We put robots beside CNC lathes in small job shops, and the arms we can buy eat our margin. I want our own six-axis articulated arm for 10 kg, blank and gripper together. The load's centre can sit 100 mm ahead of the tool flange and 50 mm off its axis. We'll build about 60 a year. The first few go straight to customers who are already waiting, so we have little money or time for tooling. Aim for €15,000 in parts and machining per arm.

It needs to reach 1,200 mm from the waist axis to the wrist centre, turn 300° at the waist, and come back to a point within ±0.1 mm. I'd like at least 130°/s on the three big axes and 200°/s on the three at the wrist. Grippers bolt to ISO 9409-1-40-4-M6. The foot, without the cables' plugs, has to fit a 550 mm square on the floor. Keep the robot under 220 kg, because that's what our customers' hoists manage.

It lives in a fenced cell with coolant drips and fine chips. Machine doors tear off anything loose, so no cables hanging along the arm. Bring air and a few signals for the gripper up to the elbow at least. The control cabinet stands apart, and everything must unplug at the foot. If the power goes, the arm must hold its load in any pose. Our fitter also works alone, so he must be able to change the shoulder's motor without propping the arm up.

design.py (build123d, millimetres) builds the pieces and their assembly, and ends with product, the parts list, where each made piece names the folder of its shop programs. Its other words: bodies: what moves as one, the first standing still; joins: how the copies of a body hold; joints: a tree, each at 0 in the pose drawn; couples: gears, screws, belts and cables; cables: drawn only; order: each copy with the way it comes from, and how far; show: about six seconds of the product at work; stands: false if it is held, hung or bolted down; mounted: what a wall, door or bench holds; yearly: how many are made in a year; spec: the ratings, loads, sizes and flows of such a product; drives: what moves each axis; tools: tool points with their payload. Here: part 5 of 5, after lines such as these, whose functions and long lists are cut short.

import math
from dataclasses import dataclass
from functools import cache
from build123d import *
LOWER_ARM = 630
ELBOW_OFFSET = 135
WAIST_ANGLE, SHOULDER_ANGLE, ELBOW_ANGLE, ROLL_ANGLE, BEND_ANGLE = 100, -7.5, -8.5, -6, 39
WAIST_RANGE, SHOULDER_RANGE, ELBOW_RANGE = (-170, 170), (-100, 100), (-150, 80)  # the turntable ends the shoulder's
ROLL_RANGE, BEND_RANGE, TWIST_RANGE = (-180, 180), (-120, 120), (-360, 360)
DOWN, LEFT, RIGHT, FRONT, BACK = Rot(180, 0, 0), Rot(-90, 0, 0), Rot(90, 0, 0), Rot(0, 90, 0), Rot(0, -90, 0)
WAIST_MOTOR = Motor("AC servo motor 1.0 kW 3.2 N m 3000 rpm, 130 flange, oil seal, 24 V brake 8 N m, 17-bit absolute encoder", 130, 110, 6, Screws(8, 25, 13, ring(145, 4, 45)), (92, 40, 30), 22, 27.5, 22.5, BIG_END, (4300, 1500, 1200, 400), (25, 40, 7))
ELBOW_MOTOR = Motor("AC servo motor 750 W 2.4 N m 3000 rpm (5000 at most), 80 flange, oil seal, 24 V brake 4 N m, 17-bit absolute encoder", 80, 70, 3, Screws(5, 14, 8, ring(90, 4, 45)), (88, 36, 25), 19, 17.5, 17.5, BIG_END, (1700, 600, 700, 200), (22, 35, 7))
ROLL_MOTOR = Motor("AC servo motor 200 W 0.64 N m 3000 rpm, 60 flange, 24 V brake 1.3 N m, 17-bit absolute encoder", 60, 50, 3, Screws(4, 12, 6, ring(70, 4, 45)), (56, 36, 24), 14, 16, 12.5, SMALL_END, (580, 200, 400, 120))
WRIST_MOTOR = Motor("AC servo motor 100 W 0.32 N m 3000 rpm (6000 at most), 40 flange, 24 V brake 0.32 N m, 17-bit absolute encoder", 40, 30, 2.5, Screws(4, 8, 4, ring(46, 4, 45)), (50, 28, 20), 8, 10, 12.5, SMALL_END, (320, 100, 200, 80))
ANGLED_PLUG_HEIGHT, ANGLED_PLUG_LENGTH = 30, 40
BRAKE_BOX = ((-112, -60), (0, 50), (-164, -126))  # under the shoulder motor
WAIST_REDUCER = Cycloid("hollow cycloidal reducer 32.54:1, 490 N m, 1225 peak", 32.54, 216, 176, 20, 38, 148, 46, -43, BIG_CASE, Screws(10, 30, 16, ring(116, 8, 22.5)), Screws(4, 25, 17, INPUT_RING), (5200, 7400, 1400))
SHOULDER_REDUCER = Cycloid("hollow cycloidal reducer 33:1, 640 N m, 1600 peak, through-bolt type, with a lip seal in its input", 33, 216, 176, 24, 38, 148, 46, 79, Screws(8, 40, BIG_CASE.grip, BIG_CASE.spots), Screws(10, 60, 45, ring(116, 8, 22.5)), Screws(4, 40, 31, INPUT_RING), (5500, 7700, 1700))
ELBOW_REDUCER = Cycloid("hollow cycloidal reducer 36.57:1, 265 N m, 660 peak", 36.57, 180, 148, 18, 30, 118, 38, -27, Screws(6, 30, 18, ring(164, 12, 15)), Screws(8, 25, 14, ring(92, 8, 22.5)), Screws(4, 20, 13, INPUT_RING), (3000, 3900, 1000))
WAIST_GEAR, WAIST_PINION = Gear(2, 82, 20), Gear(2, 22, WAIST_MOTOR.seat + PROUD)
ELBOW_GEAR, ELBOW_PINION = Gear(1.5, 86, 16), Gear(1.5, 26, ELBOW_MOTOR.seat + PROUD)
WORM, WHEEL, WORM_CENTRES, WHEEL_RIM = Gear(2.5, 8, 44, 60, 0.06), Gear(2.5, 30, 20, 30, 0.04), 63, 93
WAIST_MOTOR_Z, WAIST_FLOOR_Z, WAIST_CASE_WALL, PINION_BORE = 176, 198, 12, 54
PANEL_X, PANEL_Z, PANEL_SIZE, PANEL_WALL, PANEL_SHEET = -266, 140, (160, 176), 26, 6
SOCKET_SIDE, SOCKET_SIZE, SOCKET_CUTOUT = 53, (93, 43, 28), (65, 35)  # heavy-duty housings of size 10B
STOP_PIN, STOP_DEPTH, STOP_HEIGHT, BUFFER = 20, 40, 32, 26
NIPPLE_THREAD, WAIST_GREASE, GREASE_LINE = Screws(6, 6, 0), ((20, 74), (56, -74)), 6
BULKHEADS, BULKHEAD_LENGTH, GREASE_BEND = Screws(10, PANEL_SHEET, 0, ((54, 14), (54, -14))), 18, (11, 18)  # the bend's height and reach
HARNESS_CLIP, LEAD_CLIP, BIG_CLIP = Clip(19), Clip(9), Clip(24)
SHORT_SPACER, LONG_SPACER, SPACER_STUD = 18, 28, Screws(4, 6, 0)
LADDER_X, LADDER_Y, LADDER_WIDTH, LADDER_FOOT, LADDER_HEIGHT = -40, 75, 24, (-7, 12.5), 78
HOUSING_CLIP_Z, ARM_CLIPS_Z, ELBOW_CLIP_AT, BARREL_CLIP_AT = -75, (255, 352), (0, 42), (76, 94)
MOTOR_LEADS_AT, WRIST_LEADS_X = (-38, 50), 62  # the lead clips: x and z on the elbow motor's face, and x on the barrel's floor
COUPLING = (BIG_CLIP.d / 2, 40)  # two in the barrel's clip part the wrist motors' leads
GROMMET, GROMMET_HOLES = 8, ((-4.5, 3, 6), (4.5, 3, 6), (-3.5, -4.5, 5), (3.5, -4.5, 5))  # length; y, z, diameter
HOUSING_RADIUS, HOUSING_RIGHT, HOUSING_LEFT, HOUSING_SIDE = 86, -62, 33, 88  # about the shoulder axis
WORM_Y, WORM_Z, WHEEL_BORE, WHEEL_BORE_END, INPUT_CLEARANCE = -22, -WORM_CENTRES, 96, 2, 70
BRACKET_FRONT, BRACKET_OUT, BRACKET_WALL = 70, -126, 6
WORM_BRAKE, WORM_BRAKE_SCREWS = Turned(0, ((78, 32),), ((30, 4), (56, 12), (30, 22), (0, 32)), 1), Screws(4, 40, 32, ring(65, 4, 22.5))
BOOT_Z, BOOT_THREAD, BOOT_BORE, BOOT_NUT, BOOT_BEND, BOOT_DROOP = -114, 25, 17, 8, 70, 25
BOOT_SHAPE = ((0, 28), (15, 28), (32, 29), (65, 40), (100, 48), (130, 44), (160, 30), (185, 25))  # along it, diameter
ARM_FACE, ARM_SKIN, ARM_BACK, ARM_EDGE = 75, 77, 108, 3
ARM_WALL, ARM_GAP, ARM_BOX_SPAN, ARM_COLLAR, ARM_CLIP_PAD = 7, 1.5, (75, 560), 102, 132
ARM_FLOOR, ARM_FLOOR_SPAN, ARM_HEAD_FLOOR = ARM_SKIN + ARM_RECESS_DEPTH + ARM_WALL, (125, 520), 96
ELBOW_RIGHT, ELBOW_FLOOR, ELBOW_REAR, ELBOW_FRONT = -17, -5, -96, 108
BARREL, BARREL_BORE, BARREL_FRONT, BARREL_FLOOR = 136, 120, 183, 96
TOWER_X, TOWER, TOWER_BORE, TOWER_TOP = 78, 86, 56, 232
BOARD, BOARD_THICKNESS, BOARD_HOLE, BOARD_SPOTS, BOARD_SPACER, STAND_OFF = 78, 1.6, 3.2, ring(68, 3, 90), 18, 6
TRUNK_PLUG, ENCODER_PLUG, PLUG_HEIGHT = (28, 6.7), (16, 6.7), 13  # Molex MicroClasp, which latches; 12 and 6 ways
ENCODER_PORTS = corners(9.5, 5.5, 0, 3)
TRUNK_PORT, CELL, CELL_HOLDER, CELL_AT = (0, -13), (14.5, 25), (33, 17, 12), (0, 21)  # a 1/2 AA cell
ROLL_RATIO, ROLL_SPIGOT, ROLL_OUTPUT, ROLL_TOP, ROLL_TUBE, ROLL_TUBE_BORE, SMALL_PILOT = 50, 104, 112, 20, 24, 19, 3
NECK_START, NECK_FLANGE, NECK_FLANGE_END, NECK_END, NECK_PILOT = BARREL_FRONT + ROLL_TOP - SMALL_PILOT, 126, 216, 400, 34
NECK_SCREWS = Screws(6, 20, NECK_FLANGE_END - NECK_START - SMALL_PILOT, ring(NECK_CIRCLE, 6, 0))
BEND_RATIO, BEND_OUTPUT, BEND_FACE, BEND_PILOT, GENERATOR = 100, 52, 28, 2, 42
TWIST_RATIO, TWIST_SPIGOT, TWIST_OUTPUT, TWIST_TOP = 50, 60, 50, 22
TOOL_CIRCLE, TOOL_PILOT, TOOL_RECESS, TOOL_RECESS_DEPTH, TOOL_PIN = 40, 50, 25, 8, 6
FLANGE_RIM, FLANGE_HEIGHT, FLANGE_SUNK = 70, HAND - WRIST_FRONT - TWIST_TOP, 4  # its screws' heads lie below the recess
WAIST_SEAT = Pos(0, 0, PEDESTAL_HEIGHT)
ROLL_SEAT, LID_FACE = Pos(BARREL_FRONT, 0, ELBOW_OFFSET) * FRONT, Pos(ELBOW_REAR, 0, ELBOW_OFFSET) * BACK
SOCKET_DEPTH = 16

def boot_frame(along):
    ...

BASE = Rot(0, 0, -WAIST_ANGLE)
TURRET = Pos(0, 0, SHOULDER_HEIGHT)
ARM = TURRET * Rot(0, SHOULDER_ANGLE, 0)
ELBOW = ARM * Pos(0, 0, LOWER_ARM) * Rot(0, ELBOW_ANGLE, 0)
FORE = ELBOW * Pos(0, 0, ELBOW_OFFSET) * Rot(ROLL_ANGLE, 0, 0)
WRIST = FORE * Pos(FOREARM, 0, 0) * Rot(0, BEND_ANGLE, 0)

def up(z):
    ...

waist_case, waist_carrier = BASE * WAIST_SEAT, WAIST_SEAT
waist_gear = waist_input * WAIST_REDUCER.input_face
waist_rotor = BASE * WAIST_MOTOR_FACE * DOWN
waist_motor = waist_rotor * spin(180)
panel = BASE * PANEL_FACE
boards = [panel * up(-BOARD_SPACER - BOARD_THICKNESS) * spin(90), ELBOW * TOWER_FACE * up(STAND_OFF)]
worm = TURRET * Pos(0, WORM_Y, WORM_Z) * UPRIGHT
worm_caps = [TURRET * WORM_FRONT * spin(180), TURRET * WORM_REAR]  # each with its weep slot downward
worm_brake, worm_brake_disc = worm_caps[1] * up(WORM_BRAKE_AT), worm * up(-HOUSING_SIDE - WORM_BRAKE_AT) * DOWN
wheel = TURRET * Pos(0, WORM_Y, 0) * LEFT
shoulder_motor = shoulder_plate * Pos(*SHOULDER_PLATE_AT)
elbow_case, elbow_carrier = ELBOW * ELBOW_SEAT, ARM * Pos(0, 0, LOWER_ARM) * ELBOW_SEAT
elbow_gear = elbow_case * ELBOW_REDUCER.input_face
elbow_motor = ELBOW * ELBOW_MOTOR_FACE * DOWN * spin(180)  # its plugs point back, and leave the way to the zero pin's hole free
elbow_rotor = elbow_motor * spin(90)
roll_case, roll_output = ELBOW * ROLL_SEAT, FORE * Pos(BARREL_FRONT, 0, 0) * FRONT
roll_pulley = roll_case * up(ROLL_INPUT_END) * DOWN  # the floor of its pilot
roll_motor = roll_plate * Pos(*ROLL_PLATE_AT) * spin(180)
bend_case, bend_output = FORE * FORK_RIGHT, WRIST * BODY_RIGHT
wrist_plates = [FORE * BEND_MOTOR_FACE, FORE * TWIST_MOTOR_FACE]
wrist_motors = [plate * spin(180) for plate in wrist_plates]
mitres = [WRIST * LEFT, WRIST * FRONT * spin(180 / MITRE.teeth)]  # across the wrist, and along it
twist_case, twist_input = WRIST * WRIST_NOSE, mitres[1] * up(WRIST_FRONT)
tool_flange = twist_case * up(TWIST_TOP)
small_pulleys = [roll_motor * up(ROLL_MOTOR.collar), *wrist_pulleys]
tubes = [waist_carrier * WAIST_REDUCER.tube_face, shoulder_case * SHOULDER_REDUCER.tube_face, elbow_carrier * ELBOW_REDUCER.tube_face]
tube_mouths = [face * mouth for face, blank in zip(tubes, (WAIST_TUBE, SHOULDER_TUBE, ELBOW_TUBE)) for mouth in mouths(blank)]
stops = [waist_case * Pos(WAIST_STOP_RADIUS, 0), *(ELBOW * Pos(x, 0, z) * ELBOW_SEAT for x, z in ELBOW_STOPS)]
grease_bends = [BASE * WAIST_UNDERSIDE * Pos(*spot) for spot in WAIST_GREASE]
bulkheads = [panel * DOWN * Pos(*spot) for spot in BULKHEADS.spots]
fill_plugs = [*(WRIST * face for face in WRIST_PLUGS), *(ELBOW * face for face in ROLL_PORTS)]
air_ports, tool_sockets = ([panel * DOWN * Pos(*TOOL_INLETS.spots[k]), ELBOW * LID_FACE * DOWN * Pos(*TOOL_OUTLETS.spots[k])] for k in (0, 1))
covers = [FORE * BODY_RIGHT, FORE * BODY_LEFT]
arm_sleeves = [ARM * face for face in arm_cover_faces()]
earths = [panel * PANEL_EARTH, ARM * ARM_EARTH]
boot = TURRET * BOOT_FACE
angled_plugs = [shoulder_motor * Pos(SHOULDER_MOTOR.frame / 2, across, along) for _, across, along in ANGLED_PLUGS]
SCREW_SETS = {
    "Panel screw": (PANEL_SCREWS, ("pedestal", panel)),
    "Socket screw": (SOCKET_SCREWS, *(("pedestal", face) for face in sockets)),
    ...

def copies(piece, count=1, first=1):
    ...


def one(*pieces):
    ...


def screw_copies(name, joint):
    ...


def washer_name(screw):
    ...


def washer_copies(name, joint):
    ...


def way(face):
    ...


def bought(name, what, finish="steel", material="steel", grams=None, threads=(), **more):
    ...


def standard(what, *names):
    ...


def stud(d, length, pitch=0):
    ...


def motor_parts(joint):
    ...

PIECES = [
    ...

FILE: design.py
    bought("Encoder plug", "Molex MicroClasp header with latching plug, 6 ways, keyed", "white plastic", "PA6"),
    bought("Cell holder", "holder for a 1/2 AA cell, solder pins", "black plastic", "PA6"),
    bought("Backup cell", "primary lithium cell 1/2 AA 3.6 V 1.2 Ah", "purple plastic", grams=9),
    bought("Cable boot", "cable gland M25 x 1.5 with moulded bend protector", "black plastic", "PA6", threads=stud(BOOT_THREAD, BRACKET_WALL)),
    *(standard(pattern.name, name) for name, (pattern, *_) in SCREW_SETS.items()),
    *(standard(f"ISO7089 M{pattern.d}", washer_name(name)) for name, (pattern, *_) in SCREW_SETS.items() if pattern.washers),
]


BODIES = {
    "pedestal": one("Pedestal"),
    "waist rotor": one("Waist rotor", "Waist pinion", "Pinion washer"),
    "waist gear": one("Waist gear", "Waist reducer input"),
    "turret": one("Waist reducer carrier", "Waist tube", "Turntable", "Shoulder housing", "Worm brake", "Worm shim", "Oil breather", "Wheel bearing outer", "Wheel cover", "Wheel cover O-ring", "Harness clip", "Tube O-ring", "Shoulder reducer carrier", "Shoulder reducer O-ring", "Motor bracket", "Cable boot", "Shoulder plate", "Shoulder stator", "Shoulder brake", "Shoulder encoder", "Shoulder motor shield", "Shoulder power plug", "Shoulder signal plug", "Shoulder belt")
    + ["Tube seal-2", *copies("Oil plug", 2), *copies("Worm seal", 2), *copies("Tube bush", 2), *copies("Link dowel", 2, 4), *copies("Stop pad", 2), *one("Housing dowel", "Housing pin"), *copies("Worm bearing outer", 2), *copies("Worm cap", 2), *copies("Worm cap O-ring", 2), "Long spacer-11", "Shoulder guard-1", *copies("Guard spacer", 3)],
    "shoulder rotor": one("Shoulder rotor", "Shoulder pulley", "Big flange"),
    "worm": ["Worm-1", "Worm key-1", "Brake key-1", "Worm brake disc-1", "Worm pulley-1", "Big flange-2", *copies("Worm bearing inner", 2), *copies("Worm slinger", 2)],
    "wheel": one("Worm wheel", "Wheel bearing inner", "Shoulder reducer input", "Shoulder reducer seal"),
    "lower arm": one("Lower arm", "Arm cover", "Shoulder reducer case", "Shoulder tube", "Elbow reducer carrier", "Elbow tube") + ["Earth terminal-2", "Earth washer-2", "Link dowel-2", "Link dowel-6", *copies("Tube bush", 4, 3), *copies("Harness clip", 2, 2), *copies("Tube O-ring", 2, 2), *copies("Cover sleeve", 6)],
    "elbow": one("Elbow housing", "Elbow reducer case", "Elbow reducer O-ring", "Elbow stator", "Elbow brake", "Elbow encoder", "Elbow motor O-ring", "Elbow hood", "Elbow apron", "Elbow lid", "Board cap", "Roll reducer case", "Roll plate", "Roll stator", "Roll brake", "Roll encoder", "Roll belt", "Belt guard", "Big clip", "Elbow motor seal")
    + ["Tube seal-3", "Grease nipple-2", "Grease plug-2", "Junction board-2", "Trunk plug-2", "Cell holder-2", "Backup cell-2", "Link dowel-3", "Air bulkhead-2", "Tool socket-2", "Long spacer-12", "Harness clip-4"]
    + [*copies("Stop pin", 2, 2), *copies("Stop buffer", 2, 2), *copies("Lead clip", 2), *copies("Short spacer", 3), *copies("Wrist coupling", 2), *copies("Fill plug", 2, 3), *copies("Board stand-off", 3), *copies("Board spacer", 3, 4), *copies("Encoder plug", 4, 5), *copies("Long spacer", 2, 9)],
    "elbow rotor": ["Elbow rotor-1", "Elbow pinion-1", "Pinion washer-2"],
    "elbow gear": one("Elbow gear", "Elbow reducer input"),
    "roll rotor": one("Roll rotor", "Roll motor pulley", "Small flange"),
    "roll input": one("Roll reducer input", "Roll pulley"),
    "forearm": one("Roll reducer output", "Roll tube", "Forearm neck", "Forearm body", "Bend belt", "Twist belt", "Bend reducer case", "Fork cap", "Fork bearing outer", "Cable grommet")
    + [copy for piece in ("Forearm cover", "Wrist plate", "Wrist stator", "Wrist brake", "Wrist encoder") for copy in copies(piece, 2)] + copies("Long spacer", 8) + copies("Small dowel", 2, 2) + copies("Hole plug", 12) + copies("Cover sleeve", 8, 7),
    "bend rotor": ["Wrist rotor-1", "Wrist pulley-1", "Small flange-2"],
    "twist rotor": ["Wrist rotor-2", "Wrist pulley-2", "Small flange-3"],
    "bend input": ["Bend reducer input-1", "Bend pulley-1", "Small flange-4"],
    "wrist": one("Wrist housing", "Bend reducer output", "Fork bearing inner", "Trunnion", "Trunnion O-ring", "Mitre seal", "Cartridge", "Twist reducer case") + ["Small dowel-4", *copies("Fill plug", 2), *copies("Mitre bearing outer", 4)],
    "cross shaft": ["Wrist pulley-3", "Small flange-5", *one("Mitre shaft", "Mitre gear", "Mitre shim", "Mitre washer"), *copies("Mitre key", 2), *copies("Mitre bearing inner", 2)],
    "twist input": ["Twist reducer input-1", "Mitre shaft-2", "Mitre gear-2", "Mitre shim-2", "Mitre washer-2", *copies("Mitre key", 2, 3), *copies("Mitre bearing inner", 2, 3)],
    "flange": one("Twist reducer output", "Small dowel", "Tool flange"),
}
for screw_set, (_, *held) in SCREW_SETS.items():
    for number, (body, _) in enumerate(held):
        BODIES[body] += screw_copies(screw_set, number) + washer_copies(screw_set, number)

JOINS = [
    *([f"Tube seal-{k}", seat, "press"] for k, seat in enumerate(one("Pedestal", "Wheel cover", "Elbow housing"), 1)),
    *([f"Worm seal-{k}", f"Worm cap-{k}", "press"] for k in (1, 2)),
    ["Mitre seal-1", "Trunnion-1", "press"],
    *([f"Stop pin-{k}", seat, "press"] for k, seat in enumerate(one("Pedestal", "Elbow housing", "Elbow housing"), 1)),
    *([f"Stop buffer-{k}", f"Stop pin-{k}", "press"] for k in (1, 2, 3)),
    *([bush, one("Waist tube", "Shoulder tube", "Elbow tube")[k // 2], "snap"] for k, bush in enumerate(copies("Tube bush", 6))),
    *([f"Link dowel-{k}", seat, "press"] for k, seat in enumerate(one("Pedestal", "Lower arm", "Elbow housing", "Turntable", "Shoulder housing", "Lower arm"), 1)),
    *([coupling, "Big clip-1", "clamp"] for coupling in copies("Wrist coupling", 2)),
    *([dowel, "Turntable-1", "press"] for dowel in one("Housing dowel", "Housing pin")),
    *([f"Small dowel-{k}", seat, "press"] for k, seat in enumerate(one("Tool flange", "Forearm body", "Forearm neck", "Wrist housing"), 1)),
    ["Wheel bearing outer-1", "Wheel cover-1", "press"],
    ["Cable grommet-1", "Forearm body-1", "press"],
    *([plug, one("Forearm neck", "Forearm body")[k // 6], "press"] for k, plug in enumerate(copies("Hole plug", 12))),
    *([tie, f"Harness ladder-{k}", "tie"] for k, tie in enumerate(one("Power tie", "Signal tie"), 1)),
    *([part, "Worm-1", "press"] for part in copies("Worm bearing inner", 2) + copies("Worm slinger", 2)),
    ["Wheel bearing inner-1", "Worm wheel-1", "press"],
    ["Fork bearing inner-1", "Trunnion-1", "press"],
    *([race, f"Mitre shaft-{k // 2 + 1}", "press"] for k, race in enumerate(copies("Mitre bearing inner", 4))),
    *([part, f"Junction board-{k}", "solder"] for k in (1, 2) for part in (f"Trunk plug-{k}", f"Cell holder-{k}", *copies("Encoder plug", 4, 4 * k - 3))),
    *([f"Backup cell-{k}", f"Cell holder-{k}", "snap"] for k in (1, 2)),
]


def hinge(name, on, moves, face, limits=None, drawn_at=0):
    joint = {"name": name, "type": "hinge", "on": on, "moves": moves, "at": list(face.position), "axis": way(face)}
    return joint | ({"range": [limit - drawn_at for limit in limits]} if limits else {})


def shaft(name, on, face):
    return hinge(name, on, name, face)


JOINTS = [
    hinge("waist", "pedestal", "turret", WAIST_SEAT, WAIST_RANGE, WAIST_ANGLE),
    hinge("shoulder", "turret", "lower arm", TURRET * LEFT, SHOULDER_RANGE, SHOULDER_ANGLE),
    hinge("elbow", "lower arm", "elbow", ELBOW * LEFT, ELBOW_RANGE, ELBOW_ANGLE),
    hinge("roll", "elbow", "forearm", roll_case, ROLL_RANGE, ROLL_ANGLE),
    hinge("bend", "forearm", "wrist", WRIST * LEFT, BEND_RANGE, BEND_ANGLE),
    hinge("twist", "wrist", "flange", tool_flange, TWIST_RANGE),
    shaft("waist gear", "pedestal", waist_case),
    shaft("waist rotor", "pedestal", waist_rotor),
    shaft("wheel", "turret", wheel),
    shaft("worm", "turret", worm),
    shaft("shoulder rotor", "turret", shoulder_motor),
    shaft("elbow gear", "elbow", elbow_case),
    shaft("elbow rotor", "elbow", elbow_rotor),
    shaft("roll input", "elbow", roll_case),
    shaft("roll rotor", "elbow", roll_motor),
    shaft("bend input", "forearm", bend_case),
    shaft("bend rotor", "forearm", wrist_motors[0]),
    shaft("twist input", "wrist", mitres[1]),
    shaft("cross shaft", "wrist", mitres[0]),
    shaft("twist rotor", "forearm", wrist_motors[1]),
]


def geared(follows, drive, ratio, *between, **more):
    return {"follows": follows, "drive": drive, "ratio": ratio, "between": list(between), **more}


def belted(follows, drive, name, *between):
    return {"follows": follows, "drive": drive, "between": list(between), "belt": name}


COUPLES = [
    geared("waist gear", "waist", WAIST_REDUCER.ratio, *one("Waist reducer input", "Waist reducer carrier"), unit=True),
    geared("waist rotor", "waist gear", -WAIST_GEAR.teeth / WAIST_PINION.teeth, *one("Waist pinion", "Waist gear")),
    geared("wheel", "shoulder", 1 - SHOULDER_REDUCER.ratio, *one("Shoulder reducer input", "Shoulder reducer case"), unit=True),
    geared("worm", "wheel", WHEEL.teeth / WORM.teeth, *one("Worm", "Worm wheel")),
    belted("shoulder rotor", "worm", "Shoulder belt-1", *one("Shoulder pulley", "Worm pulley")),
    geared("elbow gear", "elbow", -ELBOW_REDUCER.ratio, *one("Elbow reducer input", "Elbow reducer carrier"), unit=True),
    geared("elbow rotor", "elbow gear", -ELBOW_GEAR.teeth / ELBOW_PINION.teeth, *one("Elbow pinion", "Elbow gear")),
    geared("roll input", "roll", -ROLL_RATIO, *one("Roll reducer input", "Roll reducer output"), unit=True),
    belted("roll rotor", "roll input", "Roll belt-1", *one("Roll motor pulley", "Roll pulley")),
    geared("bend input", "bend", BEND_RATIO, *one("Bend reducer input", "Bend reducer output"), unit=True),
    belted("bend rotor", "bend input", "Bend belt-1", "Wrist pulley-1", "Bend pulley-1"),
    geared("twist input", "twist", -TWIST_RATIO, *one("Twist reducer input", "Twist reducer output"), unit=True),
    geared("cross shaft", "twist input", -1, *copies("Mitre gear", 2)),
    belted("twist rotor", "cross shaft", "Twist belt-1", "Wrist pulley-2", "Wrist pulley-3"),
]


def drive(joint, motor, rated, peak, speed, number=1, **more):
    return {"joint": joint, "by": [f"{motor} stator-{number}", f"{motor} rotor-{number}"], "rated": rated, "peak": peak, "speed": speed, "brake": True, **more}


# Overall ratios 121, 120, 121, 80, 140 and 50; the gearing passes on 62 to 79% of the motors' torque, and no peak is above the motor's or the reducer's.
# The shoulder's motor runs above its rated speed beyond 100 degrees a second, the elbow's beyond 149 and the bend's beyond 128.
# The shoulder has two brakes; either holds the stretched arm. The motor's alone stops it, in 0.22 s and with under 1200 N m in the reducer;
# the worm's falls in once it stands. The elbow's brake holds 484 N m, against 170 of weight and 460 in that stop.
DRIVES = [
    drive("waist", "Waist", 300, 900, 148),
    drive("shoulder", "Shoulder", 640, 1200, 150),
    drive("elbow", "Elbow", 228, 450, 175),
    drive("roll", "Roll", 35, 70, 225),
    drive("bend", "Wrist", 31, 70, 225),
    drive("twist", "Wrist", 11, 25, 360, 2) | {"with": "bend"},
]


# ---------------------------------------------------------------- Order of assembly
def put(names, face=None, travel=0, **more):
    names = [names] if isinstance(names, str) else names
    return {"put": names, **({"from": way(face), "travel": travel} if face else {}), **more}


def fasten(name, joint=0):
    pattern, *joints = SCREW_SETS[name]
    return put(screw_copies(name, joint), joints[joint][1], pattern.length + 2)


def fasten_on_washers(name, joint=0):
    _, *joints = SCREW_SETS[name]
    return [put(washer_copies(name, joint), joints[joint][1], 5), fasten(name, joint)]


def group(name, *steps):
    return {"group": name, "steps": list(steps)}


def motor_unit(joint, number=1):
    return [f"{part}-{number}" for part in motor_parts(joint)]


def reducer_unit(joint, output):
    return one(*(f"{joint} reducer {part}" for part in ("case", output, "input")))


def races(bearing, number=1):
    return [f"{bearing} bearing {race}-{number}" for race in ("inner", "outer")]


def board_steps(k):
    face = boards[k - 1]
    return group(f"board {k}", put(f"Junction board-{k}"), put([f"Trunk plug-{k}", *copies("Encoder plug", 4, 4 * k - 3)], face * DOWN, 10), put(f"Cell holder-{k}", face, 10), put(f"Backup cell-{k}", face, 20))


def geared_drive_steps(joint, k, motor, case, gear, end_screw):
    """A motor with its pinion, and a reducer with its centre gear."""
    return [
        group(f"{joint} motor", put(motor_unit(joint) + one(f"{joint} motor seal")), put(f"{joint} motor O-ring-1", motor, 60), put(f"{joint} pinion-1", motor, 30), put(f"Pinion washer-{k}", motor, 10), fasten("Big end screw", end_screw)),
        group(f"{joint} reducer", put(reducer_unit(joint, "carrier")), put(f"{joint} reducer O-ring-1", case * DOWN, 50), put(f"{joint} gear-1", gear, 10), fasten(f"{joint} gear screw")),
    ]


def worm_cap_steps(k):
    face = worm_caps[k - 1]
    return [group(f"worm cap {k}", put(f"Worm cap-{k}"), put([f"Worm seal-{k}", f"Worm cap O-ring-{k}"], face * DOWN, 35)), put(f"@worm cap {k}", face, 65), fasten("Worm cap screw", k - 1), put(f"Worm slinger-{k}", face, 35)]


def stop_steps(k):
    return [put(f"Stop pin-{k}", stops[k - 1], STOP_DEPTH + 5), put(f"Stop buffer-{k}", stops[k - 1], STOP_HEIGHT + 5)]


def tube_steps(k, tube, travel):
    """A cable tube with the bushes in its mouths."""
    bushes = (put(f"Tube bush-{n + 1}", tube_mouths[n], 10) for n in (2 * k - 2, 2 * k - 1))
    return [put(f"Tube O-ring-{k}", tubes[k - 1], 35), group(f"tube {k}", put(tube), *bushes), put(f"@tube {k}", tubes[k - 1], travel), fasten("Tube screw", k - 1)]


def mitre_steps(k, carrier, *seals):
    """A mitre gear on its shaft, in two bearings. Each is pressed on by its inner ring, with the shaft's shoulder on the anvil; the outer one before the shaft goes in."""
    face, across = mitres[k - 1], mitres[k - 1] * FRONT
    return group(
        f"mitre {k}", group(f"mitre shaft {k}", put(f"Mitre shaft-{k}"), put(races("Mitre", 2 * k), face * DOWN, 50)),
        put(carrier), *seals, put(f"@mitre shaft {k}", face, 75), put(races("Mitre", 2 * k - 1), face * DOWN, 20), put(f"Mitre shim-{k}", face * DOWN, 15),
        put(f"Mitre key-{2 * k - 1}", path=[list(Vector(way(across)) * 3), list(Vector(way(face)) * -15)]), put(f"Mitre key-{2 * k}", across, 5),
        put(f"Mitre gear-{k}", face * DOWN, 15), put(f"Mitre washer-{k}", face * DOWN, 5), fasten("Mitre screw", k - 1),
    )


def flange_steps(k):
    return [put(f"Small flange-{k + 1}", small_pulleys[k], 5), fasten("Pulley screw", k)]


def wrist_drive_steps(k):
    face = wrist_plates[k]
    return [
        group(f"wrist motor {k + 1}", put(motor_unit("Wrist", k + 1)), put(f"Wrist plate-{k + 1}", face, 30), fasten("Wrist motor screw", k)),
        put(f"@wrist motor {k + 1}", face, 110), *fasten_on_washers("Wrist plate screw", k),
        put([f"Wrist pulley-{k + 1}", ("Bend pulley-1", "Wrist pulley-3")[k]], face, 20), put(one(("Bend belt", "Twist belt")[k]), face, 20), *flange_steps(k + 1), *flange_steps(k + 3),
        put(copies("Long spacer", 4, 4 * k + 1), face, 10),
    ]


ABOVE, ARM_OUT, ARM_IN = Pos(), ARM * LEFT, ARM * RIGHT
ORDER = [
    # Pedestal and waist
    *geared_drive_steps("Waist", 1, waist_rotor, waist_case, waist_gear, 0),
    board_steps(1),
    group("panel", put("Connector plate-1"), put(one("Power socket", "Signal socket"), panel, 25), fasten("Socket screw"), fasten("Socket screw", 1),
          put("Earth terminal-1", panel * DOWN, 10), put("Earth washer-1", panel * DOWN, 10), fasten("Earth screw"),
          put(copies("Grease bulkhead", 2) + one("Air bulkhead", "Tool socket"), panel * DOWN, 10), put(one("Grease nipple", "Grease plug"), panel, 10),
          put(copies("Board spacer", 3), panel * DOWN, 10), put("@board 1", panel * DOWN, 30), fasten("Board screw"), put("Cell hatch-1", panel, 10), fasten("Hatch screw")),
    group("pedestal", put("Pedestal-1"), put("Link dowel-1", ABOVE, 10), *stop_steps(1), put(["Tube seal-1", *copies("Grease bend", 2), *copies("Harness ladder", 2)], DOWN, 190),
          fasten("Ladder screw"), fasten("Ladder screw", 1), put("@Waist motor", DOWN, 250), fasten("Waist motor screw")),
    put("@pedestal"), put("@Waist reducer", ABOVE, 60), fasten("Big case screw"), *tube_steps(1, "Waist tube-1", 150),
    # Turret. The harness is drawn through each joint as it is built, without its motor plugs, whose contacts are latched in afterwards
    group("turntable", put("Turntable-1"), put("Link dowel-4", DOWN, 50), put(copies("Stop pad", 2) + one("Housing dowel", "Housing pin"), ABOVE, 15)),
    put("@turntable", ABOVE, 60), fasten("Turntable screw"), put("Shoulder housing-1", ABOVE, 20), fasten("Housing screw"), put("Oil plug-1", RIGHT, 10), put(["Oil plug-2", "Oil breather-1"], BACK, 25), put("Link dowel-5", LEFT, 15),
    # Shoulder; the worm is screwed into its wheel, and its keys go in once the seals have passed
    group("lower arm", put("Lower arm-1"), put(["Link dowel-2", "Link dowel-6"], ARM_IN, 15), put(reducer_unit("Shoulder", "carrier") + one("Shoulder reducer seal"), ARM_IN, 30), fasten("Shoulder case screw"), put("Shoulder reducer O-ring-1", ARM_IN, 40)),
    put("@lower arm", ARM_OUT, 45), fasten("Shoulder carrier screw") | {"travel": 80},
    group("wheel", put("Worm wheel-1"), put(races("Wheel"), RIGHT, 15)), put("@wheel", RIGHT, 65), fasten("Wheel screw"),
    group("wheel cover", put("Wheel cover-1"), put("Tube seal-2", RIGHT, 10), put("Wheel cover O-ring-1", LEFT, 20)),
    put("@wheel cover", RIGHT, 20), fasten("Wheel cover screw"), *tube_steps(2, "Shoulder tube-1", 190),
    group("worm", put("Worm-1"), put(races("Worm", 1), FRONT, 60)),
    put("@worm", FRONT, 210, lead=WORM.lead, at=list(worm.position)), put(races("Worm", 2), BACK, 55), put("Worm shim-1", BACK, 40), *worm_cap_steps(1), *worm_cap_steps(2),
    put(one("Worm key", "Brake key"), ABOVE, 10), put(one("Worm brake", "Worm brake disc"), BACK, 25), fasten("Worm brake screw"),
    put("Long spacer-11", RIGHT, 10), put("Harness clip-1", RIGHT, 10), fasten("Clip screw"), put("Earth terminal-2", ARM_OUT, 15), put("Earth washer-2", ARM_OUT, 15), fasten("Earth screw", 1),
    put("Motor bracket-1", RIGHT, 60), fasten("Bracket screw"), put("Cable boot-1", RIGHT, 10),
    group("shoulder motor", put(motor_unit("Shoulder") + one("Shoulder motor shield", "Shoulder power plug", "Shoulder signal plug")), put("Shoulder plate-1", FRONT, 55), fasten("Shoulder motor screw")),
    put("@shoulder motor", path=[[5, 0, 0], [0, 0, 250]]), *fasten_on_washers("Shoulder plate screw"), put(one("Shoulder pulley", "Worm pulley"), FRONT, 30), put("Shoulder belt-1", FRONT, 30),
    put(copies("Big flange", 2), FRONT, 5), fasten("Big end screw", 2), fasten("Big end screw", 3),
    put(copies("Guard spacer", 3), FRONT, 10), put("Shoulder guard-1", FRONT, 60), fasten("Shoulder guard screw"),
    # Elbow
    *geared_drive_steps("Elbow", 2, elbow_rotor, elbow_case, elbow_gear, 1),
    group("elbow", put("Elbow housing-1"), put(["Tube seal-3", "Grease nipple-2", "Grease plug-2"], ARM_IN, 15), put("Link dowel-3", ARM_OUT, 15), *stop_steps(2), *stop_steps(3),
          put("@Elbow reducer", ARM_OUT, 50), fasten("Elbow case screw"), put("@Elbow motor", ARM_IN, 55), fasten("Elbow motor screw")),
    put(copies("Harness clip", 2, 2), ARM_IN, 65), fasten("Clip screw", 1), fasten("Clip screw", 2),
    put("@elbow", ARM_IN, 25), fasten("Arm head screw"), *tube_steps(3, "Elbow tube-1", 140),
    put(copies("Short spacer", 2), ARM_IN, 10), put(["Harness clip-4", "Lead clip-1"], ARM_IN, 10), fasten("Clip screw", 3), fasten("Clip screw", 4),
    put(["Long spacer-12", "Short spacer-3"], boards[1], 150), put("Lead clip-2", ELBOW * LID_FACE, 200), fasten("Clip screw", 5),
    group("couplings", put("Big clip-1"), put("Wrist coupling-1", roll_case, 30), put("Wrist coupling-2", roll_case, 30)),
    put("@couplings", path=[list(Vector(way(boards[1])) * 5), list(Vector(way(ELBOW * LID_FACE)) * 200)]), fasten("Clip screw", 6),
    # Roll
    group("roll reducer", put(reducer_unit("Roll", "output")), put("Roll pulley-1", roll_pulley, 10), fasten("Roll pulley screw"), put("Roll tube-1", roll_case, 95), *fasten_on_washers("Roll tube screw")),
    put("@roll reducer", roll_case, 75), fasten("Roll case screw"), *(put(f"Fill plug-{k + 1}", fill_plugs[k], 10) for k in (2, 3)),
    group("roll motor", put(motor_unit("Roll")), put("Roll plate-1", roll_case, 35), fasten("Roll motor screw"), put("Roll motor pulley-1", roll_case, 20)),
    put("@roll motor", ARM_IN, 60), *fasten_on_washers("Roll plate screw"), put("Roll belt-1", in_place="threaded"), *flange_steps(0),
    board_steps(2), put(copies("Board stand-off", 3), boards[1], 10), put("@board 2", boards[1], 15), put(copies("Board spacer", 3, 4), boards[1], 10), put(copies("Long spacer", 2, 9), roll_case, 10),
    # Forearm and wrist
    group("neck", put("Forearm neck-1"), put("Small dowel-3", FORE * BACK, 10)), put("@neck", roll_case, 15), fasten("Neck screw") | {"travel": 215},
    *(put(plug, path=[list(Vector(way(roll_output)) * -20), list((roll_output * Pos(*spot)).position - roll_output.position)]) for plug, spot in zip(copies("Hole plug", 6), NECK_SCREWS.spots)),
    group("forearm", put("Forearm body-1"), put("Small dowel-2", FORE * BACK, 15)),
    put("@forearm", roll_case, 15), fasten("Body screw") | {"travel": 290}, put(copies("Hole plug", 6, 7), roll_case, 30),
    put("Cable grommet-1", path=[list(Vector(way(roll_output)) * 55), list(Vector(way(covers[0])) * 80)]),
    group("wrist", put("Wrist housing-1"), put("Small dowel-4", bend_case, 15), put(copies("Fill plug", 2), WRIST * BACK, 10)),
    put("@wrist", roll_case, 110), put(reducer_unit("Bend", "output"), bend_case, 35), fasten("Fork screw"), fasten("Wrist screw"),
    mitre_steps(1, "Trunnion-1", put("Mitre seal-1", mitres[0], 15), put("Trunnion O-ring-1", mitres[0] * DOWN, 10)), put("@mitre 1", mitres[0], 55), fasten("Trunnion screw"), put(races("Fork"), mitres[0], 35), put("Fork cap-1", mitres[0], 40), fasten("Fork screw", 1),
    mitre_steps(2, "Cartridge-1"), put("@mitre 2", mitres[1], 105), fasten("Cartridge screw"), put(reducer_unit("Twist", "output"), twist_case, 55), fasten("Twist case screw"),
    group("tool flange", put("Tool flange-1"), put("Small dowel-1", twist_case * DOWN, 10)), put("@tool flange", twist_case, 10), fasten("Flange screw"),
    *wrist_drive_steps(0), *wrist_drive_steps(1),
    # The harness is plugged and tied, and the covers go on last
    put("Power tie-1", in_place="tied"), put("Signal tie-1", in_place="tied"), put("@panel", panel, 45), fasten("Panel screw"),
    put("Arm cover-1", ARM_OUT, 60), *(step for k, face in enumerate(arm_sleeves) for step in (put(f"Cover sleeve-{k + 1}", face, 5), fasten("Arm cover screw", k))),
    put("Board cap-1", boards[1], 35), fasten("Cap screw"), put("Belt guard-1", roll_case, 35), fasten("Guard screw"),
    group("lid", put("Elbow lid-1"), put(["Air bulkhead-2", "Tool socket-2"], roll_case, 10)), put("@lid", ELBOW * LID_FACE, 25), fasten("Lid screw"),
    put("Elbow hood-1", ARM_IN, 200), fasten("Hood rear screw"), fasten("Hood top screw"), put("Elbow apron-1", roll_case, 100), fasten("Apron screw"),
    *(step for k, face in enumerate(covers) for step in (put(f"Forearm cover-{k + 1}", face, 40), put(copies("Cover sleeve", 4, 4 * k + 7), face, 5), fasten("Forearm cover screw", k))),
]


# ---------------------------------------------------------------- Harness
BEND_RADIUS = 3.25  # diameters


def on(body, frame, *points):
    return [(body, (frame * Pos(*point)).position) for point in points]


def laid(d, finish, *legs):
    """A cable that runs straight between its corners, and round each of them in an arc."""
    stations = [station for leg in legs for station in leg]
    points = [point for _, point in stations]
    runs = [(end - start).normalized() for start, end in zip(points, points[1:])]
    through = [[stations[0][0], list(points[0]), list(runs[0])]]
    for (body, corner), come, go in zip(stations[1:], runs, runs[1:]):
        lead = BEND_RADIUS * d * math.tan(math.radians(come.get_angle(go) / 2))
        through += [[body, list(corner - come * lead), list(come)], [body, list(corner + go * lead), list(go)]] if lead > 0.1 else [[body, list(corner), list(go)]]
    return {"d": d, "finish": finish, "through": through + [[stations[-1][0], list(points[-1]), list(runs[-1])]]}


# Each cable's place in the bundle: forward in the arm's plane, and toward the inside of the first bend.
LANES = {"trunk": (-5.5, -0.9), "roll": (6.9, -3.1), "bend": (0.5, -3.9), "elbow": (1.3, 2.8), "twist": (4.4, -8.3), "air": (-1.4, -9.7), "signal": (-6.1, -7.2), "shoulder": (0, 11.5), "encoder": (-8.5, 9), "brake": (8.5, 10), "earth": (6.8, 1.5)}
SIZES = {"trunk": 8, "roll": 6, "bend": 6, "elbow": 8, "twist": 6, "air": 6, "signal": 5, "shoulder": 9, "encoder": 5, "brake": 5, "earth": 3.5}
LEVELS = {"brake": 151, "roll": 145, "earth": 140, "twist": 134.5, "elbow": 127, "shoulder": 118, "bend": 110, "signal": 127, "trunk": 117.5, "air": 110}
LOOP, BUNDLE = (31, 52, 32), -3  # beyond the boot, forward and up; the middle of the lanes that go on to the arm
RISER_Y, ELBOW_RISER_Y = HOUSING_RIGHT - LONG_SPACER - HARNESS_CLIP.height + BUNDLE, ELBOW_RIGHT - SHORT_SPACER - HARNESS_CLIP.height + BUNDLE
ARM_RUN_Y, BYPASS_Y = (119, ARM_CLIP_PAD - HARNESS_CLIP.height + BUNDLE, 109.5, 104.5), LADDER_Y + LADDER_FOOT[1] + 0.1  # at the hub, the clips, the last window and the head
BARREL_RUN_Z, WRIST_LEADS_Z = BARREL_CLIP_AT[1] + LONG_SPACER + BIG_CLIP.height, BARREL_CLIP_AT[1] + SHORT_SPACER + LEAD_CLIP.height
MOTOR_LEADS_Y, PAIRED = ELBOW_RIGHT - SHORT_SPACER - LEAD_CLIP.height, 2.3  # each of two leads lies so far off the middle of their clip
SOCKET_BACK, BOARD_BACK = PANEL_X - PANEL_SHEET + SOCKET_DEPTH, -PLUG_HEIGHT


def round_the_motor(lane, side, z):
    """Past the waist motor on one side, along a ladder, and up into the waist tube."""
    x, b = LANES[lane]
    under, y = (BASE.inverse() * Pos(x, -b, 0)).position, side * (BYPASS_Y + SIZES[lane] / 2)
    return on("pedestal", BASE, (-165, y, z), (under.X, y, z), (under.X, under.Y, z))


def from_socket(lane, side):
    y, z = side * (SOCKET_SIDE + 9), LEVELS[lane]
    return on("pedestal", BASE, (SOCKET_BACK, y, z), (SOCKET_BACK + 31, y, z)) + round_the_motor(lane, side, z)


def from_port(k, spot, reach):
    return on(("pedestal", "elbow")[k], boards[k], (*spot, BOARD_BACK), (*spot, BOARD_BACK - reach))


def to_the_arm(lane):
    """Through the turret and the shoulder tube."""
    x, b = LANES[lane]
    return on("turret", TURRET, (x, -b, BOOT_Z - b), (x, RISER_Y - b, BOOT_Z - b), (x, RISER_Y - b, b), (x, HOUSING_RIGHT, b)) + on("lower arm", ARM, (x, ARM_RUN_Y[0] - b, b))


def to_the_elbow(lane):
    """On inside the arm's box, and through the elbow tube."""
    x, b = LANES[lane]
    run = [(x, ARM_RUN_Y[k] - b, z) for k, z in ((0, ARM_FLOOR_SPAN[0]), (1, ARM_CLIPS_Z[0] - 30), (1, ARM_CLIPS_Z[1] + 60), (2, ARM_FLOOR_SPAN[1]), (3, ARM_BOX_SPAN[1]), (3, LOWER_ARM - b))]
    return to_the_arm(lane) + on("lower arm", ARM, *run, (x, ARM_FACE, LOWER_ARM - b))


def grease_line(k):
    (height, reach), side = GREASE_BEND, 2 * k - 1
    z, y = WAIST_MOTOR_Z - height, side * WAIST_GREASE[0][1]
    return laid(GREASE_LINE, "white plastic", on("pedestal", grease_bends[k], (-reach, 0, height)), on("pedestal", BASE, (-180, y, z)), on("pedestal", bulkheads[k], (0, 0, BULKHEAD_LENGTH + 22), (0, 0, BULKHEAD_LENGTH)))


def out_of_the_boot(lane, x, y, *points):
    """Through the boot, and back in a loop under the shoulder motor."""
    across, b = LANES[lane]
    knee, tip = BOOT_NUT + BOOT_BEND * math.tan(math.radians(BOOT_DROOP / 2)), boot_frame(BOOT_SHAPE[-1][0] + LOOP[0])
    return (on("turret", TURRET, (across, -b, BOOT_Z - b), (across, -90, BOOT_Z - b)) + on("turret", boot, (x, y, -BRACKET_WALL - 8), (x, y, knee + y * math.tan(math.radians(BOOT_DROOP / 2))))
            + on("turret", boot * tip, (x, y, 0), (x + LOOP[1], y + LOOP[2], 0)) + on("turret", TURRET, *points))


def into(body, frame, motor, encoder, side, reach):
    x, y, z = motor.outlet(encoder, side)
    return on(body, frame, (x, y + side * reach, z), (x, y, z))


def round_to_plug(k, y, z, behind):
    """Under the shoulder motor, up behind it and into an angled plug."""
    end = (TURRET.inverse() * angled_plugs[k] * Pos(ANGLED_PLUG_HEIGHT + 2, 0, -ANGLED_PLUG_LENGTH)).position
    return (LOOP[1], y, z), (behind, y, z), (behind, end.Y, end.Z), tuple(end)


def down_the_forearm(y, z, *points):
    return on("elbow", ELBOW, (BARREL_FRONT - 72, y, ELBOW_OFFSET + z)) + on("forearm", FORE, (NECK_END + 26, y, z), *points)


def up_the_elbow(lane, *points, rise=16):
    """Through the clip on the motor's face, and on to a motor or by the window into the barrel."""
    x, b = LANES[lane]
    return to_the_elbow(lane) + on("elbow", ELBOW, (x, ELBOW_RISER_Y - b, -b), (x, ELBOW_RISER_Y - b, ELBOW_CLIP_AT[1] + rise), *points)


def wrist_power(k, lane, turn, across, *points):
    """Two leads: one up to its coupling, and one on from there."""
    y, (rear, front) = (k - 0.5) * COUPLING[0], (BARREL_CLIP_AT[0] + side * COUPLING[1] / 2 for side in (-1, 1))
    return (laid(6, "black rubber", from_socket(lane, 1), up_the_elbow(lane, (*turn, BARREL_RUN_Z), (across, y, BARREL_RUN_Z), (rear, y, BARREL_RUN_Z))),
            laid(6, "black rubber", on("elbow", ELBOW, (front, y, BARREL_RUN_Z), (front + 4, y, BARREL_RUN_Z)), down_the_forearm(*GROMMET_HOLES[k][:2], *points)))


def wrist_encoder(k, spot, back, aside, top, *points):
    """In a loop that lets the board be lifted, then through the clip on the barrel's floor, which keeps the roll's twist and tug off the plug."""
    y, z, _ = GROMMET_HOLES[k]
    clipped = ((x, math.copysign(PAIRED, y), WRIST_LEADS_Z) for x in (WRIST_LEADS_X - 14, BARREL_CLIP_AT[0] + 14))
    loop = on("elbow", ELBOW, (TOWER_X + spot[0], spot[1], top), (back, aside, top), (back, aside, WRIST_LEADS_Z), *clipped)
    return laid(5, "black rubber", from_port(1, spot, 0)[:1], loop, down_the_forearm(y, z, *points))


def beside(k, encoder, z):
    """Along the motors' room, above or below them, to a plug."""
    x, y, _ = (FORE.inverse() * wrist_motors[k] * Pos(*WRIST_MOTOR.outlet(encoder))).position
    return (NECK_END + 60, y, z), (x, y, z), (x, y, math.copysign(WRIST_MOTOR.plug_size / 2, z))


def elbow_encoder(spot, side, level, low, *legs):
    """Out of the barrel by its window, and through the lead clip on the motor's face."""
    drop = ((MOTOR_LEADS_AT[0], MOTOR_LEADS_Y + side * PAIRED, z) for z in (level, low))
    return laid(5, "black rubber", from_port(1, spot, TOWER_TOP + STAND_OFF - PLUG_HEIGHT - level), on("elbow", ELBOW, *drop), *legs)


def tool_line(lane, finish, ports, forward, knee):
    """From the connector plate to the elbow's lid."""
    start, end = ((frame.inverse() * port * up(BULKHEAD_LENGTH)).position for frame, port in zip((BASE, ELBOW), ports))
    inlet = on("pedestal", BASE, tuple(start), (start.X + forward, start.Y, start.Z)) + round_the_motor(lane, -1, LEVELS[lane])
    return laid(SIZES[lane], finish, inlet, up_the_elbow(lane, (knee, end.Y, end.Z), tuple(end)))


waist_plug = into("pedestal", waist_motor, WAIST_MOTOR, False, -1, 31)
waist_encoder_plug = into("pedestal", waist_motor, WAIST_MOTOR, True, 1, 36)
shoulder_port = from_port(0, ENCODER_PORTS[2], 23)
brake_gland = (TURRET.inverse() * shoulder_motor * Pos(-82, 25, BRAKE_BOX[2][1])).position
brake_side = (TURRET.inverse() * shoulder_motor * Pos(-94, BRAKE_BOX[1][0], sum(BRAKE_BOX[2]) / 2)).position
worm_brake_gland = (TURRET.inverse() * worm_brake * Pos(0, -WORM_BRAKE.outside[0][0] / 2, WORM_BRAKE.end / 2)).position

# Supply: the cabinet stands apart (400 V three-phase, 4.5 kVA) and holds the six servo drivers, the 24 V supply and the
# two-channel stop circuit (stop category 1): the drivers brake the axes, then their torque is taken off and the motors' brakes fall in.
# The worm's brake has an output, two 16 A contacts and two cores of its own. A buffered off-delay relay drops it 0.4 s after the others, in a power cut too;
# it drops at once if the shoulder's driver finds its load gone with the belt. At each start the two shoulder brakes are tested one at a time.
# The cabinet's two cables end at the sockets.
#   Rail        Source                        Current
#   motors      drivers 1 to 6, 230 V AC      peak 15, 26, 13, 5, 3 and 3 A
#   brakes      brake outputs 1 to 6, 24 V    0.8, 0.9, 0.5, 0.3, 0.3 and 0.3 A
#   worm brake  delayed brake output 7, 24 V  0.9 A; 5 mm, 4 x 0.5 mm2, a pair for each shoulder brake, and 4 mm on from the motor's box
#   encoders    encoder inputs 1 to 6, 5 V    0.1 A each; a 3.6 V cell on each junction board keeps their count
#   tool        the cell's 24 V and signals   1.5 A; 5 mm, 8 x 0.25 mm2, beside a 6 mm air line for 6 bar
#   Axis        Power socket to motor, brake and earth            Encoder and winding sensor (RS-485) to the signal socket
#   waist       9 mm, 4 x 1.5 + 2 x 0.5 mm2                       5 mm, by junction board 1
#   shoulder    9 mm, 4 x 2.5 mm2, and 5 mm for the brakes        5 mm, by junction board 1
#   elbow       8 mm, 4 x 1.0 + 2 x 0.5 mm2                       5 mm, by junction board 2 and its 8 mm trunk
#   roll, bend and twist   6 mm, 4 x 0.5 + 2 x 0.25 mm2 each      5 mm each, the same way
# Each motor's earth core earths its link; the connector plate and the lower arm, which carry none, have earth leads of their own.
# Through the joints the cables lie loose, as fine-stranded greased cores; between their anchors they twist over about 500 mm at the
# waist, 550 at the shoulder, 480 at the elbow and 330 at the roll. They are drawn as round cables without that slack
CABLES = [
    laid(4, "#9acd32 plastic", on("pedestal", BASE, (SOCKET_BACK, 51, 114), (-232, 51, 114), (-232, 51, 86), (PANEL_X + 3, 34, 86), (PANEL_X + 3, 18, 86))),
    laid(3.5, "#9acd32 plastic", from_socket("earth", 1), to_the_arm("earth"), on("lower arm", ARM, (LANES["earth"][0], ARM_RUN_Y[0] - 3, 20)), on("lower arm", earths[1], (0, 34, 3), (0, 18, 3))),
    laid(8, "black rubber", from_port(0, TRUNK_PORT, 28), on("pedestal", BASE, (-205.4, -53, 153), (SOCKET_BACK, -53, 153))),
    laid(9, "black rubber", on("pedestal", BASE, (SOCKET_BACK, 43, waist_plug[0][1].Z)), waist_plug),
    laid(5, "black rubber", from_port(0, ENCODER_PORTS[1], 20), on("pedestal", BASE, (-218, -48, waist_encoder_plug[0][1].Z)), waist_encoder_plug),
    laid(9, "black rubber", from_socket("shoulder", 1), out_of_the_boot("shoulder", 0, -3.5, *round_to_plug(0, -187, -101, -148))),
    laid(5, "black rubber", from_socket("brake", 1), out_of_the_boot("brake", 3.2, 4.2, (LOOP[1], brake_gland.Y, brake_gland.Z), tuple(brake_gland))),
    laid(4, "black rubber", on("turret", TURRET, tuple(worm_brake_gland), (worm_brake_gland.X, -100, WORM_Z), (worm_brake_gland.X, -100, brake_side.Z), (brake_side.X, -150, brake_side.Z), tuple(brake_side))),
    laid(5, "black rubber", shoulder_port, round_the_motor("encoder", -1, shoulder_port[0][1].Z), out_of_the_boot("encoder", -3.2, 4.2, *round_to_plug(1, -176, -99, -138))),
    laid(8, "black rubber", from_socket("trunk", -1), up_the_elbow("trunk", (-6, -44, 158)), from_port(1, TRUNK_PORT, 72)[::-1]),
    laid(8, "black rubber", from_socket("elbow", 1), up_the_elbow("elbow", (-53, -70, 76), rise=34), into("elbow", elbow_motor, ELBOW_MOTOR, False, 1, 50)),
    elbow_encoder(ENCODER_PORTS[2], 1, 166, -10, into("elbow", elbow_motor, ELBOW_MOTOR, True, 1, 62)),
    laid(6, "black rubber", from_socket("roll", 1), up_the_elbow("roll", rise=32), into("elbow", roll_motor, ROLL_MOTOR, False, 1, 30)),
    elbow_encoder(ENCODER_PORTS[3], -1, 172, 15, into("elbow", roll_motor, ROLL_MOTOR, True, 1, 30)),
    *wrist_power(0, "bend", (2, -45), 32, *beside(0, False, 40)),
    wrist_encoder(2, ENCODER_PORTS[1], -6, 20, 182, *beside(0, True, 36)),
    *wrist_power(1, "twist", (0, -34), 20, *beside(1, False, -32)),
    wrist_encoder(3, ENCODER_PORTS[0], 4, 22, 174, *beside(1, True, -30)),
    tool_line("air", "blue plastic", air_ports, 14, -52),
    tool_line("signal", "black rubber", tool_sockets, 14, -52),
    grease_line(0),
    grease_line(1),
]

product = {
    "name": "Six-axis articulated robot arm, 10 kg",
    "yearly": 60,
    "pieces": {name: piece for entry in PIECES for name, piece in entry.items()},
    "bodies": BODIES,
    "joins": JOINS,
    "joints": JOINTS,
    "couples": COUPLES,
    "drives": DRIVES,
    "tools": [{"on": "Tool flange-1", "at": list((tool_flange * up(FLANGE_HEIGHT)).position), "payload_kg": 10}],
    "cables": CABLES,
    "order": ORDER,
    "show": [
        {"move": {"waist": -40, "shoulder": 45, "elbow": 30, "roll": 6, "bend": -8}, "seconds": 1.2},
        {"move": {"shoulder": 55, "elbow": 38, "bend": -26, "twist": 90}, "seconds": 0.7},
        {"move": {"shoulder": 0, "elbow": 15, "bend": 50}, "seconds": 0.9},
        {"move": {"waist": -175, "shoulder": 30, "elbow": -10, "roll": 96, "bend": 40, "twist": -90}, "seconds": 1.6},
        {"move": {"bend": -85, "twist": -270}, "seconds": 0.9},
        {"move": {"waist": 0, "shoulder": 0, "elbow": 0, "roll": 0, "bend": 0, "twist": 0}, "seconds": 1.6},
    ],
    # Four M16 anchors hold it down, and four M12 eyebolts in its foot lift it, with the arm folded. It works in a fenced cell.
    # The waist motor comes out downward, with the robot bolted to a stand; a new roll belt goes on over the wrist's parted leads.
    "stands": False,
    "mounted": ["Pedestal-1"],
    # The mass is an estimate: 150 kg for the arm, and 35 kg for the pedestal under it.
    "spec": {"grams": 185000, "mates": [["Tool flange-1", f"PCD {TOOL_CIRCLE}"]]},
}
